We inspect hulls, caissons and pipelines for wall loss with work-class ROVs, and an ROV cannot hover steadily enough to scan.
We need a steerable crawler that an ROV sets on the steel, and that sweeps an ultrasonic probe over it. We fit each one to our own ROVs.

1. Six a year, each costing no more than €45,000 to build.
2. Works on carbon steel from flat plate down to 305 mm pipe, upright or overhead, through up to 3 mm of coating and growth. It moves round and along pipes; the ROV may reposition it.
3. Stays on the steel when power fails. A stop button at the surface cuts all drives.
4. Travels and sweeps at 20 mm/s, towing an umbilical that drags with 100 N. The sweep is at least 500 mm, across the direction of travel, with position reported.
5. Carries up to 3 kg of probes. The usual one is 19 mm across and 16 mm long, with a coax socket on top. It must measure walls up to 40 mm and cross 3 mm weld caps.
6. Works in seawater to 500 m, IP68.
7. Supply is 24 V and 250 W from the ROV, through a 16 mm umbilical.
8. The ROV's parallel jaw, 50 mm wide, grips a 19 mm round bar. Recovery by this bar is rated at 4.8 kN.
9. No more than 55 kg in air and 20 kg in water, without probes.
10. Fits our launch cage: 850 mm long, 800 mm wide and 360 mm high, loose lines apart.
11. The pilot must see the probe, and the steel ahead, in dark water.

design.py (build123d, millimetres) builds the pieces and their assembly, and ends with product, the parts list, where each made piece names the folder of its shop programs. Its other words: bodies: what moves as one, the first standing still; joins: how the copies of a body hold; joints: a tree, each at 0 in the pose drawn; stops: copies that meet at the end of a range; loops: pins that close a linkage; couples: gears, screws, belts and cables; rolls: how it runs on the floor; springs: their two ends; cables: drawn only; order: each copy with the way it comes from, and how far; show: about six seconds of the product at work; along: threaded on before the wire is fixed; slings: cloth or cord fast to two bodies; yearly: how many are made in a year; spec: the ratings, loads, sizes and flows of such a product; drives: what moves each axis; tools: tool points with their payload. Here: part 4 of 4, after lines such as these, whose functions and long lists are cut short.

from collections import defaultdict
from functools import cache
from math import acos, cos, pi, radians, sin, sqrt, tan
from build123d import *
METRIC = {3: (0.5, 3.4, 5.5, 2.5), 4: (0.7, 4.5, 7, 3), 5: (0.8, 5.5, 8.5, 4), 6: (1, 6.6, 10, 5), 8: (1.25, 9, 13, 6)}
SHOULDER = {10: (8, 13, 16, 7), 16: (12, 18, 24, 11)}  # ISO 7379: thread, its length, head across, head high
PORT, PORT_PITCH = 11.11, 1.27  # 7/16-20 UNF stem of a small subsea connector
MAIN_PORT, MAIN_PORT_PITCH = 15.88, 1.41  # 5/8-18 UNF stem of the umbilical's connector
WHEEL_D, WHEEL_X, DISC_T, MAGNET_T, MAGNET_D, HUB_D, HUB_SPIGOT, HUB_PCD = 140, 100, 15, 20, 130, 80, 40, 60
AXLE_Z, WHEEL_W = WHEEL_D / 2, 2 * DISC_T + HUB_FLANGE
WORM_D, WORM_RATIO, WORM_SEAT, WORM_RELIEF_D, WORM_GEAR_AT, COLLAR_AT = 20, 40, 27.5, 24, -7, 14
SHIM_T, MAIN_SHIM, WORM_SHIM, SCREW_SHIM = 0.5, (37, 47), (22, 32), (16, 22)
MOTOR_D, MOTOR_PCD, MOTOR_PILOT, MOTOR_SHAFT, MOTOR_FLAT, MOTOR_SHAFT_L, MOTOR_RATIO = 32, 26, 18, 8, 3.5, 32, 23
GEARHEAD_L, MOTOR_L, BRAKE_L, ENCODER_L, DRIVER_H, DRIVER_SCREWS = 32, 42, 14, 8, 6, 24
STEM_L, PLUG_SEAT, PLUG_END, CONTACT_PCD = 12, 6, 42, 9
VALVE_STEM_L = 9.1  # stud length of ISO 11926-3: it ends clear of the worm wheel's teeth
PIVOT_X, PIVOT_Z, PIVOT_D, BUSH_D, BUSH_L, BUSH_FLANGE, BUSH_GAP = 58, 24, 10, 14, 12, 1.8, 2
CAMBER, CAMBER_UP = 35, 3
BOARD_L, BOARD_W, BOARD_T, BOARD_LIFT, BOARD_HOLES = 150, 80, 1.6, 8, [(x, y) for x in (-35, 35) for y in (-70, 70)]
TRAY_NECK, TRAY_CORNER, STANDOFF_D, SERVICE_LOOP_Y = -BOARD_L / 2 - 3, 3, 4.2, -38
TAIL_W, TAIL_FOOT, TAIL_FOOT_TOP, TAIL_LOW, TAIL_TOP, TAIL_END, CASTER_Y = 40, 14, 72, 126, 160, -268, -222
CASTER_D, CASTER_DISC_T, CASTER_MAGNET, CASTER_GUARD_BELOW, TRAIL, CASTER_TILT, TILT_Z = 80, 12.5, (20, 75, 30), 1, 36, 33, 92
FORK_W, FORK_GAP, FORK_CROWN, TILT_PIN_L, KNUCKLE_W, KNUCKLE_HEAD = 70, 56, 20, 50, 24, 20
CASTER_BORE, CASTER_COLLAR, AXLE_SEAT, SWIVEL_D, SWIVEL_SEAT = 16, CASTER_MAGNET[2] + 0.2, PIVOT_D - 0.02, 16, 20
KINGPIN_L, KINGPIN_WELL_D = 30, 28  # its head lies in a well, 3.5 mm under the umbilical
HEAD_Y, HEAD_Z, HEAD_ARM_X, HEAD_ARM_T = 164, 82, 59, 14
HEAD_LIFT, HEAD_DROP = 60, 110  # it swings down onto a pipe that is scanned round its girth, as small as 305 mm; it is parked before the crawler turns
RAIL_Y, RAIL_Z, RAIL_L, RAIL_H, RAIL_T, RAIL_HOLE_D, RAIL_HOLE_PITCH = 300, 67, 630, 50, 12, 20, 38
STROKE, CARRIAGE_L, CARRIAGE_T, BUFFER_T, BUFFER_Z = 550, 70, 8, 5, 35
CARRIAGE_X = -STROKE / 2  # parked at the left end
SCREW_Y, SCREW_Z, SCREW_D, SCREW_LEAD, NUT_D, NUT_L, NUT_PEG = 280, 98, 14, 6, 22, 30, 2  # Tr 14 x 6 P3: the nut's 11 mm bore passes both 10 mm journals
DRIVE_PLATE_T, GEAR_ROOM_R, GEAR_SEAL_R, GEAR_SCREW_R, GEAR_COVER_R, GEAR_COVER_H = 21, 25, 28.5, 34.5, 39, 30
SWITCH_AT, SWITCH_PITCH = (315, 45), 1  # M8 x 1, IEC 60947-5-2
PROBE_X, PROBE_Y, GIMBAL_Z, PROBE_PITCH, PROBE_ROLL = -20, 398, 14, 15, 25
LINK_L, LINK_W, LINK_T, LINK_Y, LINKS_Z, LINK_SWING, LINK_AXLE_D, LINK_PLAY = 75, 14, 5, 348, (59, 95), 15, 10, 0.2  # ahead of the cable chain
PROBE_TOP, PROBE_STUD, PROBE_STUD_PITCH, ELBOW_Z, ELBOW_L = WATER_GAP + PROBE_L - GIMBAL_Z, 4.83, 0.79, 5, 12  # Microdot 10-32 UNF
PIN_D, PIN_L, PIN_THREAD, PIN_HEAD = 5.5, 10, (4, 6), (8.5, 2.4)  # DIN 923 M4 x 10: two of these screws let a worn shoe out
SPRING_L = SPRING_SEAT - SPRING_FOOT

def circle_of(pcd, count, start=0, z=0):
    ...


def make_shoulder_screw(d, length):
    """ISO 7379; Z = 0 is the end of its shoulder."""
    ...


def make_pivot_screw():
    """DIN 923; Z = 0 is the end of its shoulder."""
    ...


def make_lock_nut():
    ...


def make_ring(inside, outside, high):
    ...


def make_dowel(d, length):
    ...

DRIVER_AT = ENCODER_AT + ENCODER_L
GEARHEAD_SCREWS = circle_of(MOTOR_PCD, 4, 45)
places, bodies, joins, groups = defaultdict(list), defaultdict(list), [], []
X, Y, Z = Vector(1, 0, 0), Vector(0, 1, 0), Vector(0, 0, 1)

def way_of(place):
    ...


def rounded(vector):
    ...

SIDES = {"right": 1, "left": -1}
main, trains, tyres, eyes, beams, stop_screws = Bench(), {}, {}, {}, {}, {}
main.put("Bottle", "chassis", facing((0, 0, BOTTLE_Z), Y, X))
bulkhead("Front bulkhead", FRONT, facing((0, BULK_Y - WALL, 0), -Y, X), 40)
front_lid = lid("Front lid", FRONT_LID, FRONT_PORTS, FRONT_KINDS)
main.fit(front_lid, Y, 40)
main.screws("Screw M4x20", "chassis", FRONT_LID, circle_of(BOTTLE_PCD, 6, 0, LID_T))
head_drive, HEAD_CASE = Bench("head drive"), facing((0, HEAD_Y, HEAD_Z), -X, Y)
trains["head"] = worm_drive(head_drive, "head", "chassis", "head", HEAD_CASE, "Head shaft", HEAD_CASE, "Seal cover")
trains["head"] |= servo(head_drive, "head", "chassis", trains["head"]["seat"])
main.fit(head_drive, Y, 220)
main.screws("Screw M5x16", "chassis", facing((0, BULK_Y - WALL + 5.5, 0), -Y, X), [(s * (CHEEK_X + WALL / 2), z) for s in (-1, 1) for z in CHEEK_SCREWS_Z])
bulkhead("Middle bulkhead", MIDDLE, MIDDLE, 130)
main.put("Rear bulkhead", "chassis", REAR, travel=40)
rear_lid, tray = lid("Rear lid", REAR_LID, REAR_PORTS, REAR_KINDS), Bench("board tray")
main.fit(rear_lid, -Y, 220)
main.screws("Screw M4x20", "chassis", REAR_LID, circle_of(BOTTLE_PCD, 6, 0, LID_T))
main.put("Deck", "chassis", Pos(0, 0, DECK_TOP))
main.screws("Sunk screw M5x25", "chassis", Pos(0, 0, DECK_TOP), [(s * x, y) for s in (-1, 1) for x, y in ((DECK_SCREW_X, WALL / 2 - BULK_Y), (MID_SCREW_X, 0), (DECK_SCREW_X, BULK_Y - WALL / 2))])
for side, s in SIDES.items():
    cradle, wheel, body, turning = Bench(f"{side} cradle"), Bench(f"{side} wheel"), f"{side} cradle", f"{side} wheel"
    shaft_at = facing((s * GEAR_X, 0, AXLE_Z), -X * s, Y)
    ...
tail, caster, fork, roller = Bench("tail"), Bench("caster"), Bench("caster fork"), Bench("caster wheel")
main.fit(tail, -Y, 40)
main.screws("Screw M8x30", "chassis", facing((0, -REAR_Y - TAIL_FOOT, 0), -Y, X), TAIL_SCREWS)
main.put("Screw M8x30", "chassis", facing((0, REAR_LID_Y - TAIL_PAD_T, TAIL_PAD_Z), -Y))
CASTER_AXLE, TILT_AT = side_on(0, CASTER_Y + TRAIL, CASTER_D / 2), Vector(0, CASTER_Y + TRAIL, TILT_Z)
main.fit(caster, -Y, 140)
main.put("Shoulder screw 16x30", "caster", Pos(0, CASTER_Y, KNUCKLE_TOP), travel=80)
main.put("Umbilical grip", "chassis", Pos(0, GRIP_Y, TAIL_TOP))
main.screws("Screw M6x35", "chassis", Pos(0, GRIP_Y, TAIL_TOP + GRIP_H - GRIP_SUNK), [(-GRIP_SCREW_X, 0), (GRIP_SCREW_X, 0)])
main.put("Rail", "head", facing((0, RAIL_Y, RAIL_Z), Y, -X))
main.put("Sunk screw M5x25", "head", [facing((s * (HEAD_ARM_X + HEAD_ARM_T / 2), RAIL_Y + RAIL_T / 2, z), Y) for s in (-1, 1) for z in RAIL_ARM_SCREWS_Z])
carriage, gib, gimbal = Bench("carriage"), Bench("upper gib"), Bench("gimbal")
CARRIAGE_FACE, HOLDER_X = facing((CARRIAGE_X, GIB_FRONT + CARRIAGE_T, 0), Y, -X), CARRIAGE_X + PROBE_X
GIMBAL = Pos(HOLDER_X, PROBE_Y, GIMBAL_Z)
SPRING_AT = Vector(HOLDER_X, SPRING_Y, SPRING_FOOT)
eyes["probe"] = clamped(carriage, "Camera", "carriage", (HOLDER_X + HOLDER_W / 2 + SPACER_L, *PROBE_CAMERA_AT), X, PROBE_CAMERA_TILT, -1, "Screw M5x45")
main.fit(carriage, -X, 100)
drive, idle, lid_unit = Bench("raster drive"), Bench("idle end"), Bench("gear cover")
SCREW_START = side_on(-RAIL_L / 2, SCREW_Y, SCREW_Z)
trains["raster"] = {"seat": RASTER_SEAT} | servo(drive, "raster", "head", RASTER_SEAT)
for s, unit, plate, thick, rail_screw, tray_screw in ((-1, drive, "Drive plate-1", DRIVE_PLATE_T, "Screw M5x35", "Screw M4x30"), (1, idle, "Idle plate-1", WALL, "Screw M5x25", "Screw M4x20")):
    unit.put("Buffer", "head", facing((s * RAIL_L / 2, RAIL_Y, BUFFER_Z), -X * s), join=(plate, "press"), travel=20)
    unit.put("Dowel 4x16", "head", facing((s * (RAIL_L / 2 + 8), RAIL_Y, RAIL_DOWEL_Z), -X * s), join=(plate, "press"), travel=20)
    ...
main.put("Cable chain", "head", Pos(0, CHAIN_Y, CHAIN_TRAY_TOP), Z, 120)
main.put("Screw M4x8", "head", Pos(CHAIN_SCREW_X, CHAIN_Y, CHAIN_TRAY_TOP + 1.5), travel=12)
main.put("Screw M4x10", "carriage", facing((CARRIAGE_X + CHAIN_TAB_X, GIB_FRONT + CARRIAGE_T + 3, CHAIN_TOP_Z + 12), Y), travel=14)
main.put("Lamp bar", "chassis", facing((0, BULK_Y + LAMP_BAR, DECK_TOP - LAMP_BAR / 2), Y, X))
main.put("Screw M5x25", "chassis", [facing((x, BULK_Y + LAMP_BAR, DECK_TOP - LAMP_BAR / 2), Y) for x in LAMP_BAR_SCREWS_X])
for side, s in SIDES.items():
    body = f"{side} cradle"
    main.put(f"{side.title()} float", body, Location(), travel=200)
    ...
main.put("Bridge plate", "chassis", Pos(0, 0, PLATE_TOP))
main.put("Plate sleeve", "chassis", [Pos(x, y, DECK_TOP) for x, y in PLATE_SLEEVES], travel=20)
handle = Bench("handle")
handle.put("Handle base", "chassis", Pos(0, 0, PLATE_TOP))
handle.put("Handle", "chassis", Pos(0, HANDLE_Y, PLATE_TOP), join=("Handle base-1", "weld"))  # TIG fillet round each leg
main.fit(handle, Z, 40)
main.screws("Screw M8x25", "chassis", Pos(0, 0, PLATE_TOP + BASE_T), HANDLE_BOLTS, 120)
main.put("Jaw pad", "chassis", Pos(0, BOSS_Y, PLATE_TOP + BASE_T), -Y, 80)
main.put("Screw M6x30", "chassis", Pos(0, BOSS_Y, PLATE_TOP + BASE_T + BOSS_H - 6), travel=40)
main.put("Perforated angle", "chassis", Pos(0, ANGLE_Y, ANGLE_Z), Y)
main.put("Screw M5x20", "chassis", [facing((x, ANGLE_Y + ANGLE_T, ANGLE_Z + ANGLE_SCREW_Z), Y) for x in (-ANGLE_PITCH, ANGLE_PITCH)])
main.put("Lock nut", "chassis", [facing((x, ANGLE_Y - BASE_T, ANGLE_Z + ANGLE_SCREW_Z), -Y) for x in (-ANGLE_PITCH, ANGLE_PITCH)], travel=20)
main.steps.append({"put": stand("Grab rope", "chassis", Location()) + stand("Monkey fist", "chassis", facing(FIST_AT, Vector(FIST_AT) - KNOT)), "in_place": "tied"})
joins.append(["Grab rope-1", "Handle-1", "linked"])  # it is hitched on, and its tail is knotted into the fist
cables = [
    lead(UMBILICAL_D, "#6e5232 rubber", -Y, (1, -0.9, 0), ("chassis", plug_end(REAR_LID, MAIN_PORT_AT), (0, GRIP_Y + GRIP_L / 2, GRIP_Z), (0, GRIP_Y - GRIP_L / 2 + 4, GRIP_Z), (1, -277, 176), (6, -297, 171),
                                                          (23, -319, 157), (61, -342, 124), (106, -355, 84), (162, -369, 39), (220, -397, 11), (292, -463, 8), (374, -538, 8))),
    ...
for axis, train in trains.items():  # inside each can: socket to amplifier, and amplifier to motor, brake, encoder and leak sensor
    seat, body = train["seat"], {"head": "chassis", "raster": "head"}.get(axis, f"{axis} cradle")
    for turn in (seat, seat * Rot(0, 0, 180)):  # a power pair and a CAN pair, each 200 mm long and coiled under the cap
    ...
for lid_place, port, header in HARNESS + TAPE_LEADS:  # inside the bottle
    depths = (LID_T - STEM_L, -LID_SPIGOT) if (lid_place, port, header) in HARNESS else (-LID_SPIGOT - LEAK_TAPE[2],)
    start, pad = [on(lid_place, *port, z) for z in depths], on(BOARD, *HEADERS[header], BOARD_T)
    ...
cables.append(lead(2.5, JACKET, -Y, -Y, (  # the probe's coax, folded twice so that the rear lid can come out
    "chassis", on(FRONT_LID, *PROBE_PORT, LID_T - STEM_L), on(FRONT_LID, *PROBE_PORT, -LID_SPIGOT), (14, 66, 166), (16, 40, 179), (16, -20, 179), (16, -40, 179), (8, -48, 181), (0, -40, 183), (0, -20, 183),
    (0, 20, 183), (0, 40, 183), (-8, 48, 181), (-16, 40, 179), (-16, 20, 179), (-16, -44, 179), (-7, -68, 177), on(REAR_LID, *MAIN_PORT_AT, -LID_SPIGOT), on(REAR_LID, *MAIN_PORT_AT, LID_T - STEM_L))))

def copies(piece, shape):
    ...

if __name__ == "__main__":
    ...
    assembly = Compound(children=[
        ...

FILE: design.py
        *copies("Shoulder screw 16x30", make_shoulder_screw(SWIVEL_D, KINGPIN_L)),  # Shoulder screw 16x30
        *copies("Pivot screw", make_pivot_screw()),  # Pivot screw
        *copies("Washer M5", make_ring(5.3, 10, 1)),  # Washer M5
        *copies("Dowel 4x16", make_dowel(4, 16)),  # Dowel 4x16
        *copies("Dowel 6x20", make_dowel(6, 20)),  # Dowel 6x20
        *copies("Dowel 10x50", make_dowel(10, TILT_PIN_L)),  # Dowel 10x50
        *copies("Dowel 10x70", make_dowel(10, FORK_W)),  # Dowel 10x70
        *copies("Lock nut", make_lock_nut()),  # Lock nut
        *copies("Standoff", make_ring(3, STANDOFF_D, BOARD_LIFT)),  # Standoff
    ])

# ---------------------------------------------------------------- The product

ALU, STAINLESS, ACETAL, BLACK, STEEL = "aluminium 6061-T6", "stainless steel 316", "acetal (POM)", "#1c1d20 anodised", "stainless steel"
GEARMOTOR = "brushless servo motor 24 V 60 W, 0.1 N m, with planetary gearbox 23:1, power-off brake and multi-turn absolute encoder"
WORM_SET = "worm reducer set 40:1, centre distance 40, module 1.5, self-locking, bored to order"
GRAB_LINE = "ROV grab line of 12 mm polypropylene rope with a monkey's fist on a float"
LEAD_SET = "lead screw Tr 14 x 6 P3 stainless, cut to order with plain journals and a hard-chromed, ground seal track, and polymer nut"
BEARINGS = [f"angular contact ball bearing {size}" for size in ("7005 AC 25 x 47 x 12", "7201 B 12 x 32 x 10", "708 AC 8 x 22 x 7")]
BALL_STEEL = "bearing steel 100Cr6"


def made(folder, material, finish, **more):
    return {"folder": folder, "material": material, "finish": finish, **more}


def bought(name, finish, grams, **more):
    return {"bought": name, "finish": finish, "grams": grams, **more}


def a4(name):
    return {"bought": name, "finish": STEEL, "material": STAINLESS}


def thread(male, d, pitch, z0, z1, at=(0, 0)):
    return {"male": male, "d": d, "pitch": pitch, "from": [*at, z0], "to": [*at, z1]}


def socket(name):
    return bought(name, STEEL, 40, material=STAINLESS, threads=[thread(True, PORT, PORT_PITCH, 0, -STEM_L), thread(True, 15, 1.5, 9, 20)])


def plug(name):
    return bought(name, STEEL, 35, material=STAINLESS, threads=[thread(False, 15, 1.5, 9, 20)])


def shoulder_screw(d, length, grams):
    size, long = SHOULDER[d][:2]
    return bought(f"shoulder screw ISO 7379 {d} x {length} M{size} A4", STEEL, grams, material=STAINLESS, threads=[thread(True, size, {8: 1.25, 12: 1.75}[size], 0, -long)])


def shim(size, grams):
    return bought(f"shim ring DIN 988 {size[0]} x {size[1]} x {SHIM_T}, its thickness picked on assembly", "steel", grams, material="spring steel")


def hinge(name, on, moves, at, axis, **more):
    return {"name": name, "type": "hinge", "on": on, "moves": moves, "at": rounded(at), "axis": rounded(axis), **more}


pieces = {
    "Bridge plate": made("bridge_plate", "HDPE", "white plastic"),
    "Right float": made("right_float", "foam", "#f5d020 paint"),
    "Left float": made("left_float", "foam", "#f5d020 paint"),
    "Float sleeve": made("float_sleeve", STAINLESS, STEEL),
    "Handle base": made("handle_base", STAINLESS, STEEL),
    "Handle": made("handle", STAINLESS, STEEL),
    "Jaw pad": made("jaw_pad", ALU, "#6a6d72 anodised"),
    "Perforated angle": made("angle", ALU, "aluminium"),
    "Deck": made("deck", ALU, BLACK),
    "Front bulkhead": made("front_bulkhead", ALU, BLACK),
    "Rear bulkhead": made("rear_bulkhead", ALU, BLACK),
    "Bottle": made("bottle", ALU, BLACK),
    "Front lid": made("front_lid", ALU, BLACK),
    "Rear lid": made("rear_lid", ALU, BLACK),
    "Board tray": made("board_tray", "aluminium 5052-H32", "aluminium"),
    "Junction board": made("junction_board", "FR4", "green plastic"),
    "Bush": made("bush", ACETAL, "white plastic"),
    "Tail": made("tail", STAINLESS, "black paint"),
    "Caster fork": made("caster_fork", STAINLESS, "black paint"),
    "Caster disc": made("caster_disc", "mild steel S235", "nickel"),
    "Caster sleeve": made("caster_sleeve", "phosphor bronze", "bronze"),
    "Cradle plate": made("cradle_plate", ALU, BLACK),
    "Cradle arm": made("cradle_arm", STAINLESS, "black paint"),
    "Wheel hub": made("wheel_hub", STAINLESS, STEEL),
    "Pole disc": made("pole_disc", "mild steel S235", "nickel"),
    "Magnet guard": made("magnet_guard", "PVC", "dark grey plastic"),
    "Wheel shaft": made("wheel_shaft", STAINLESS, STEEL),
    "Head shaft": made("head_shaft", STAINLESS, STEEL),
    "Shaft washer": made("shaft_washer", STAINLESS, STEEL),
    "Gear case": made("gear_case", ALU, BLACK),
    "Seal cover": made("seal_cover", ALU, BLACK),
    "Blind cover": made("blind_cover", ALU, BLACK),
    "Servo nose": made("servo_nose", ALU, BLACK),
    "Servo tube": made("servo_tube", ALU, "#9da1a6 anodised"),
    "Servo cap": made("servo_cap", ALU, BLACK),
    "Head cheek": made("head_cheek", ALU, BLACK),
    "Head arm": made("head_arm", ALU, BLACK),
    "Rail": made("rail", ALU, BLACK),
    "Idle plate": made("idle_plate", ALU, BLACK),
    "Drive plate": made("drive_plate", ALU, BLACK),
    "Gear cover": made("gear_cover", ALU, BLACK),
    "Spur gear": made("spur_gear", "phosphor bronze", "bronze"),
    "Chain tray": made("chain_tray", ALU, BLACK),
    "Carriage": made("carriage", ALU, BLACK),
    "Upper gib": made("upper_gib", ACETAL, "black plastic"),
    "Lower gib": made("lower_gib", ACETAL, "black plastic"),
    "Probe guide": made("probe_guide", ACETAL, "white plastic"),
    "Probe spring": made("probe_spring", "stainless steel 304", STEEL),
    "Probe yoke": made("probe_yoke", ACETAL, "white plastic"),
    "Gimbal ring": made("gimbal_ring", ACETAL, "white plastic"),
    "Probe shoe": made("probe_shoe", ACETAL, "white plastic"),
    "Clamp": made("clamp", ACETAL, "white plastic"),
    "Lamp bar": made("lamp_bar", ALU, BLACK),
    "Swivel bush": made("swivel_bush", ACETAL, "white plastic"),
    "Rear cradle arm": made("rear_cradle_arm", STAINLESS, "black paint"),
    "Caster guard": made("caster_guard", "PVC", "dark grey plastic"),
    "Backing ring": made("backing_ring", ALU, "aluminium"),
    "Probe link": made("probe_link", STAINLESS, STEEL),
    "Link axle": made("link_axle", STAINLESS, STEEL),
    "Camera spacer": made("camera_spacer", STAINLESS, STEEL),
    "Middle bulkhead": made("middle_bulkhead", ALU, BLACK),
    "Cradle beam": made("cradle_beam", ALU, BLACK),
    "Thrust washer": made("thrust_washer", ACETAL, "white plastic"),
    "Caster knuckle": made("caster_knuckle", STAINLESS, "black paint"),
    "Plate sleeve": made("plate_sleeve", STAINLESS, STEEL),
    "Small backing ring": made("small_backing_ring", ALU, "aluminium"),
    "Gearhead": bought(GEARMOTOR, STEEL, 110, threads=[thread(False, 3, 0.5, 0, 7, p[:2]) for p in GEARHEAD_SCREWS]),
    "Gearhead shaft": bought(GEARMOTOR, STEEL, 60),
    "Motor stator": bought(GEARMOTOR, "black paint", 170),
    "Motor rotor": bought(GEARMOTOR, STEEL, 60),
    "Brake": bought(GEARMOTOR, STEEL, 60),
    "Encoder": bought(GEARMOTOR, "black plastic", 15, threads=[thread(False, 3, 0.5, DRIVER_AT, DRIVER_AT - 6, p[:2]) for p in circle_of(DRIVER_SCREWS, 2)]),
    "Servo driver": bought("brushless servo amplifier 24 V, 3 A, 8 A peak, CANopen, encapsulated, with encoder and sensor inputs and brake output", "green plastic", 14, material="FR4"),
    "Leak sensor": bought("leak sensor 3.3 V for pressure, humidity and wetting, with lead", "green plastic", 1, material="FR4"),
    "Leak tape": bought("self-adhesive water sensing tape, two electrodes, with lead", "white plastic", 2, material="PET"),
    "Worm": bought(WORM_SET, STEEL, 115, material="case-hardening steel 16MnCr5"),
    "Worm wheel": bought(WORM_SET, "bronze", 530, material="phosphor bronze"),
    "Lead screw": bought(LEAD_SET, STEEL, 640, material=STAINLESS),
    "Lead nut": bought(LEAD_SET, "white plastic", 11, material=ACETAL),
    "Wheel magnet": bought("neodymium ring magnet N42 130 x 80 x 20, axial, epoxy coated", "black paint", 1240),
    "Caster magnet": bought("neodymium ring magnet N42 75 x 20 x 30, axial, epoxy coated", "black paint", 925),
    "Bearing 7005 inner ring": bought(BEARINGS[0], "steel", 28, material=BALL_STEEL),
    "Bearing 7005 outer ring": bought(BEARINGS[0], "steel", 47, material=BALL_STEEL),
    "Bearing 7201 inner ring": bought(BEARINGS[1], "steel", 13, material=BALL_STEEL),
    "Bearing 7201 outer ring": bought(BEARINGS[1], "steel", 23, material=BALL_STEEL),
    "Bearing 708 inner ring": bought(BEARINGS[2], "steel", 4, material=BALL_STEEL),
    "Bearing 708 outer ring": bought(BEARINGS[2], "steel", 8, material=BALL_STEEL),
    "Shim 37x47": shim(MAIN_SHIM, 2.6),
    "Shim 22x32": shim(WORM_SHIM, 1.7),
    "Shim 16x22": shim(SCREW_SHIM, 0.7),
    "Inner shaft seal": bought("rotary shaft seal 24 x 32 x 5, spring-energised, 100 bar", "black rubber", 4, material="rubber NBR"),
    "Outer shaft seal": bought("rotary shaft seal 24 x 36 x 6, spring-energised, 100 bar", "black rubber", 6, material="rubber NBR"),
    "Shaft seal 10": bought("rotary shaft seal 10 x 18 x 4, spring-energised PTFE lip, 100 bar", "black rubber", 2, material="rubber NBR"),
    "Inner shaft seal 10": bought("rotary shaft seal 10 x 16 x 4, spring-energised PTFE lip, 100 bar", "black rubber", 1.5, material="rubber NBR"),
    "O-ring 39x2": {"bought": "ORING 39x2", "material": "rubber NBR"},
    "O-ring 65x2": {"bought": "ORING 65x2", "material": "rubber NBR"},
    "O-ring 97x2": {"bought": "ORING 97x2", "material": "rubber NBR"},
    "Cover O-ring": bought("O-ring 84 x 2 NBR", "black rubber", 1, material="rubber NBR"),
    "Key 8x7x32": bought("parallel key DIN 6885 A 8x7x32 A4", STEEL, 13, material=STAINLESS),
    "Key 6x6x40": bought("parallel key DIN 6885 A 6x6x40 A4", STEEL, 11, material=STAINLESS),
    "Key 6x6x14": bought("parallel key DIN 6885 AB 6x6x14 A4", STEEL, 4, material=STAINLESS),
    "Connector socket": socket("keyed subsea bulkhead connector 7/16-20 UNF, 6 pins, 10 A, with face O-ring"),
    "Connector plug": plug("keyed subsea cable plug with locking sleeve, 6 pins, 10 A"),
    "Camera socket": socket("keyed subsea bulkhead connector 7/16-20 UNF, 8 pins, 5 A, with face O-ring"),
    "Camera plug": plug("keyed subsea cable plug with locking sleeve, 8 pins, 5 A"),
    "Lamp socket": socket("keyed subsea bulkhead connector 7/16-20 UNF, 4 pins, 10 A, with face O-ring"),
    "Lamp plug": plug("keyed subsea cable plug with locking sleeve, 4 pins, 10 A"),
    "Umbilical socket": bought("keyed subsea hybrid bulkhead connector 5/8-18 UNF, 20 A power, signal and coax, with face O-ring", STEEL, 75, material=STAINLESS,
        threads=[thread(True, MAIN_PORT, MAIN_PORT_PITCH, 0, -STEM_L), thread(True, 20, 1.5, 9, 20)]),
    "Umbilical plug": bought("keyed subsea hybrid cable plug with locking sleeve, 20 A", "black rubber", 70, material=STAINLESS,
        threads=[thread(False, 20, 1.5, 9, 20)]),
    "Coax socket": socket("subsea coax bulkhead connector 7/16-20 UNF, 50 ohm, screen isolated, with face O-ring"),
    "Coax plug": plug("subsea coax cable plug with locking sleeve, 50 ohm"),
    "Relief valve": bought("subsea pressure relief valve with vacuum test port, 7/16-20 UNF stud 9.1 long, opens at 0.7 bar inside, holds 100 bar outside, with face O-ring", STEEL, 25, material=STAINLESS,
        threads=[thread(True, PORT, PORT_PITCH, 0, -VALVE_STEM_L)]),
    "Depth sensor": bought("pressure sensor 100 bar, 3.3 V ratiometric, 7/16-20 UNF, with face O-ring", STEEL, 30, material=STAINLESS,
        threads=[thread(True, PORT, PORT_PITCH, 0, -STEM_L)]),
    "Camera": bought("subsea camera 12 V 3 W with a ring of LEDs, 150 lm, 2000 m, with moulded lead", "brass", 190),
    "Lamp": bought("subsea LED lamp 24 V 12 W, 2000 m, with moulded lead", "#123c66 paint", 260),
    "Probe": bought("ultrasonic immersion probe 5 MHz, 19 mm, top Microdot socket", STEEL, 30, material=STAINLESS,
        threads=[thread(True, PROBE_STUD, PROBE_STUD_PITCH, PROBE_TOP, PROBE_TOP + 4)]),
    "Probe plug": bought("sealed right-angle Microdot coax plug with coupling nut", STEEL, 3, material=STAINLESS,
        threads=[thread(False, PROBE_STUD, PROBE_STUD_PITCH, 0, 4)]),
    "Home switch": bought("potted inductive proximity sensor M8 x 1, 24 V, 4 mm range on all metals, 100 bar, with lock nut", STEEL, 15, material=STAINLESS,
        threads=[thread(True, 8, SWITCH_PITCH, 0, -DRIVE_PLATE_T)]),
    "Buffer": bought("push-in rubber buffer 10 x 5", "black rubber", 1, material="rubber EPDM"),
    "Anode": bought("zinc disc anode 36 x 12", "zinc", 72, material="zinc"),
    "Umbilical grip": bought("cable clamp DIN 3015-1 group 2 for 16 mm", "black plastic", 28, material="PP"),
    "Cable chain": bought("cable chain 20 x 12, pitch 13, R 18, 29 links, with end brackets", "black plastic", 45, material="PA6"),
    "Grab rope": bought(GRAB_LINE, "#d8d4d8 plastic", 35, material="PP"),
    "Monkey fist": bought(GRAB_LINE, "#6f9cf5 plastic", 45, material="PP"),
    "Screw M3x6": a4("ISO4762 M3x6"),
    "Screw M3x10": a4("ISO4762 M3x10"),
    "Screw M3x12": a4("ISO4762 M3x12"),
    "Screw M4x8": a4("ISO4762 M4x8"),
    "Screw M4x10": a4("ISO4762 M4x10"),
    "Screw M4x16": a4("ISO4762 M4x16"),
    "Screw M4x20": a4("ISO4762 M4x20"),
    "Screw M4x30": a4("ISO4762 M4x30"),
    "Screw M4x40": a4("ISO4762 M4x40"),
    "Screw M5x16": a4("ISO4762 M5x16"),
    "Screw M5x20": a4("ISO4762 M5x20"),
    "Screw M5x25": a4("ISO4762 M5x25"),
    "Screw M5x30": a4("ISO4762 M5x30"),
    "Screw M5x35": a4("ISO4762 M5x35"),
    "Screw M5x45": a4("ISO4762 M5x45"),
    "Screw M6x16": a4("ISO4762 M6x16"),
    "Screw M6x25": a4("ISO4762 M6x25"),
    "Screw M6x30": a4("ISO4762 M6x30"),
    "Screw M6x35": a4("ISO4762 M6x35"),
    "Screw M6x45": a4("ISO4762 M6x45"),
    "Screw M8x25": a4("ISO4762 M8x25"),
    "Screw M8x30": a4("ISO4762 M8x30"),
    "Sunk screw M5x16": a4("ISO10642 M5x16"),
    "Sunk screw M5x20": a4("ISO10642 M5x20"),
    "Sunk screw M5x25": a4("ISO10642 M5x25"),
    "Sunk screw M6x20": a4("ISO10642 M6x20"),
    "Sunk screw M6x30": a4("ISO10642 M6x30"),
    "Set screw M3x6": a4("ISO4026 M3x6"),
    "Set screw M4x6": a4("ISO4026 M4x6"),
    "Set screw M5x12": a4("ISO4026 M5x12"),
    "Shoulder screw 10x16": shoulder_screw(10, 16, 25),
    "Shoulder screw 10x20": shoulder_screw(10, 20, 28),
    "Shoulder screw 10x30": shoulder_screw(10, 30, 34),
    "Shoulder screw 16x30": shoulder_screw(SWIVEL_D, KINGPIN_L, 100),
    "Pivot screw": bought("shoulder screw DIN 923 M4 x 10 A4", STEEL, 3.5, material=STAINLESS, threads=[thread(True, PIN_THREAD[0], METRIC[4][0], 0, -PIN_THREAD[1])]),
    "Washer M5": a4("ISO7089 M5"),
    "Dowel 4x16": a4("ISO2338 4x16"),
    "Dowel 6x20": a4("ISO2338 6x20"),
    "Dowel 10x50": a4("ISO2338 10x50"),
    "Dowel 10x70": a4("ISO2338 10x70"),
    "Lock nut": a4("ISO7040 M5"),
    "Standoff": a4("STANDOFF M3x8"),
}

# The magnets' pull on the steel sets both cambers and the caster's tilt
joints, couples, stops, drives = [], [], [], []
for side, s in SIDES.items():
    joints += [hinge(f"{side} camber", "chassis", f"{side} cradle", (s * PIVOT_X, 0, PIVOT_Z), Y * s, range=[-CAMBER_UP, CAMBER], holds_by="load"),
               hinge(f"{side} wheel", f"{side} cradle", f"{side} wheel", (s * WHEEL_X, 0, AXLE_Z), -X)]
    stops += [{"joint": f"{side} camber", "at": -CAMBER_UP, "between": [beams[side], "Middle bulkhead-1"]},
              {"joint": f"{side} camber", "at": CAMBER, "between": [stop_screws[side], "Rear bulkhead-1"]}]
joints += [
    hinge("caster swivel", "chassis", "caster", (0, CASTER_Y, TAIL_LOW), Z),
    hinge("caster tilt", "caster", "caster fork", TILT_AT, Y, range=[-CASTER_TILT, CASTER_TILT], holds_by="load"),
    hinge("caster wheel", "caster fork", "caster wheel", CASTER_AXLE.position, -X),
    hinge("head angle", "chassis", "head", (0, HEAD_Y, HEAD_Z), X, range=[-HEAD_DROP, HEAD_LIFT]),
    {"name": "raster", "type": "slide", "on": "head", "moves": "carriage", "at": [CARRIAGE_X, RAIL_Y, RAIL_Z], "axis": [1, 0, 0], "range": [0, STROKE]},
    hinge("lead screw", "head", "lead screw", SCREW_START.position, X),
    hinge("probe float", "carriage", "lower links", (HOLDER_X, LINK_Y, LINKS_Z[0]), X, range=[-LINK_SWING, LINK_SWING], holds_by="load"),
    hinge("upper links", "carriage", "upper links", (HOLDER_X, LINK_Y, LINKS_Z[1]), X),
    hinge("yoke", "lower links", "yoke", (HOLDER_X, LINK_Y + LINK_L, LINKS_Z[0]), X),
    hinge("probe roll", "yoke", "ring", GIMBAL.position, Y, range=[-PROBE_ROLL, PROBE_ROLL], holds_by="load"),
    hinge("probe pitch", "ring", "shoe", GIMBAL.position, X, range=[-PROBE_PITCH, PROBE_PITCH], holds_by="load"),
]
stops += [
    *[{"joint": "caster tilt", "at": s * CASTER_TILT, "between": ["Caster fork-1", "Caster knuckle-1"]} for s in (-1, 1)],
    {"joint": "raster", "at": 0, "between": ["Lower gib-1", "Buffer-1"]}, {"joint": "raster", "at": STROKE, "between": ["Lower gib-1", "Buffer-2"]},
    *[{"joint": "probe float", "at": s * LINK_SWING, "between": ["Probe yoke-1", "Probe guide-1"]} for s in (-1, 1)],
    *[{"joint": "probe roll", "at": s * PROBE_ROLL, "between": ["Gimbal ring-1", "Probe yoke-1"]} for s in (-1, 1)],
    *[{"joint": "probe pitch", "at": s * PROBE_PITCH, "between": ["Probe shoe-1", "Gimbal ring-1"]} for s in (-1, 1)],
]

# Worm drives: 0.1 N m x 23 x 0.75 x 40 x 0.45 = 31 N m; the wheels' 16.4 degrees a second are 20 mm/s, at 2500 rpm of the motor.
# Raster: 200 rpm of the screw are 20 mm/s; the amplifier holds its steady thrust to 150 N, for 3 kg of probes up an upright rail.
for axis, on, joint, rated, peak, speed in (("right", "right cradle", "right wheel", 30, 55, 16.4), ("left", "left cradle", "left wheel", 30, 55, 16.4),
                                            ("head", "chassis", "head angle", 30, 55, 5), ("raster", "head", "raster", 150, 250, 20)):
    train = trains[axis]
    joints += [hinge(f"{axis} {part}", on, f"{axis} {part}", train["seat"].position, way_of(train["seat"])) for part in ("input", "rotor")]
    if axis == "raster":
        couples += [{"follows": "lead screw", "drive": "raster", "ratio": -360 / SCREW_LEAD, "between": ["Lead screw-1", "Lead nut-1"], "unit": True},
                    {"follows": "raster input", "drive": "lead screw", "ratio": -1, "between": ["Spur gear-1", "Spur gear-2"]}]
    else:
        couples += [{"follows": f"{axis} input", "drive": joint, "ratio": WORM_RATIO, "between": [train["Worm"], train["Worm wheel"]], "unit": True}]
    couples += [{"follows": f"{axis} rotor", "drive": f"{axis} input", "ratio": MOTOR_RATIO, "between": [train["Motor rotor"], train["Gearhead shaft"]], "unit": True}]
    drives += [{"joint": joint, "by": [train["Motor stator"], train["Motor rotor"]], "rated": rated, "peak": peak, "speed": speed, "brake": True}]

product = {
    "name": "Subsea magnetic-wheel ultrasonic crawler",
    "yearly": 6,
    "pieces": pieces,
    "bodies": dict(bodies),
    "joins": joins,
    "joints": joints,
    "stops": stops,
    "loops": [{"between": ["upper links", "yoke"], "at": [HOLDER_X, LINK_Y + LINK_L, LINKS_Z[1]], "axis": [1, 0, 0]}],
    "couples": couples,
    "drives": drives,
    "tools": [{"on": "Probe shoe-1", "at": [HOLDER_X, PROBE_Y, 0], "payload_kg": 3}],
    "rolls": {"along": [0, 1, 0], "wheels": [[f"{side} wheel", tyres[side]] for side in SIDES] + [["caster wheel", "Caster disc-1"]]},
    "springs": [{"copy": "Probe spring-1", "from": ["yoke", rounded(SPRING_AT)], "to": ["carriage", rounded(SPRING_AT + Z * SPRING_L)]}],
    "slings": [["Cable chain-1", "head", "carriage"]],
    "cables": cables,
    "order": groups + main.steps,
    "show": [
        {"light": True, "seconds": 0.2},
        {"move": {"raster": STROKE}, "seconds": 1.5},
        {"move": {"roll": 40}, "seconds": 0.5},
        {"move": {"raster": 0}, "seconds": 1.5},
        {"move": {"head angle": HEAD_LIFT, "probe float": -LINK_SWING, "probe pitch": -PROBE_PITCH}, "seconds": 1},
        {"move": {"roll": 300, "caster swivel": 180}, "seconds": 1.5},
        {"move": {"head angle": 0, "probe float": 0, "probe pitch": 0}, "seconds": 0.8},
    ],
    "spec": {"grams": 55000, "volts": 24, "watts": 250, "ip": 68,
             "loads": [{"on": "Handle-1", "newtons": 4800, "way": [0, 0, 1]},  # plucked off thick bare steel: its weight and both wheels' pull, 4.1 kN; the caster lets go after them
                       *[{"joint": f"{side} wheel", "newton_metres": 30} for side in SIDES]]},
}
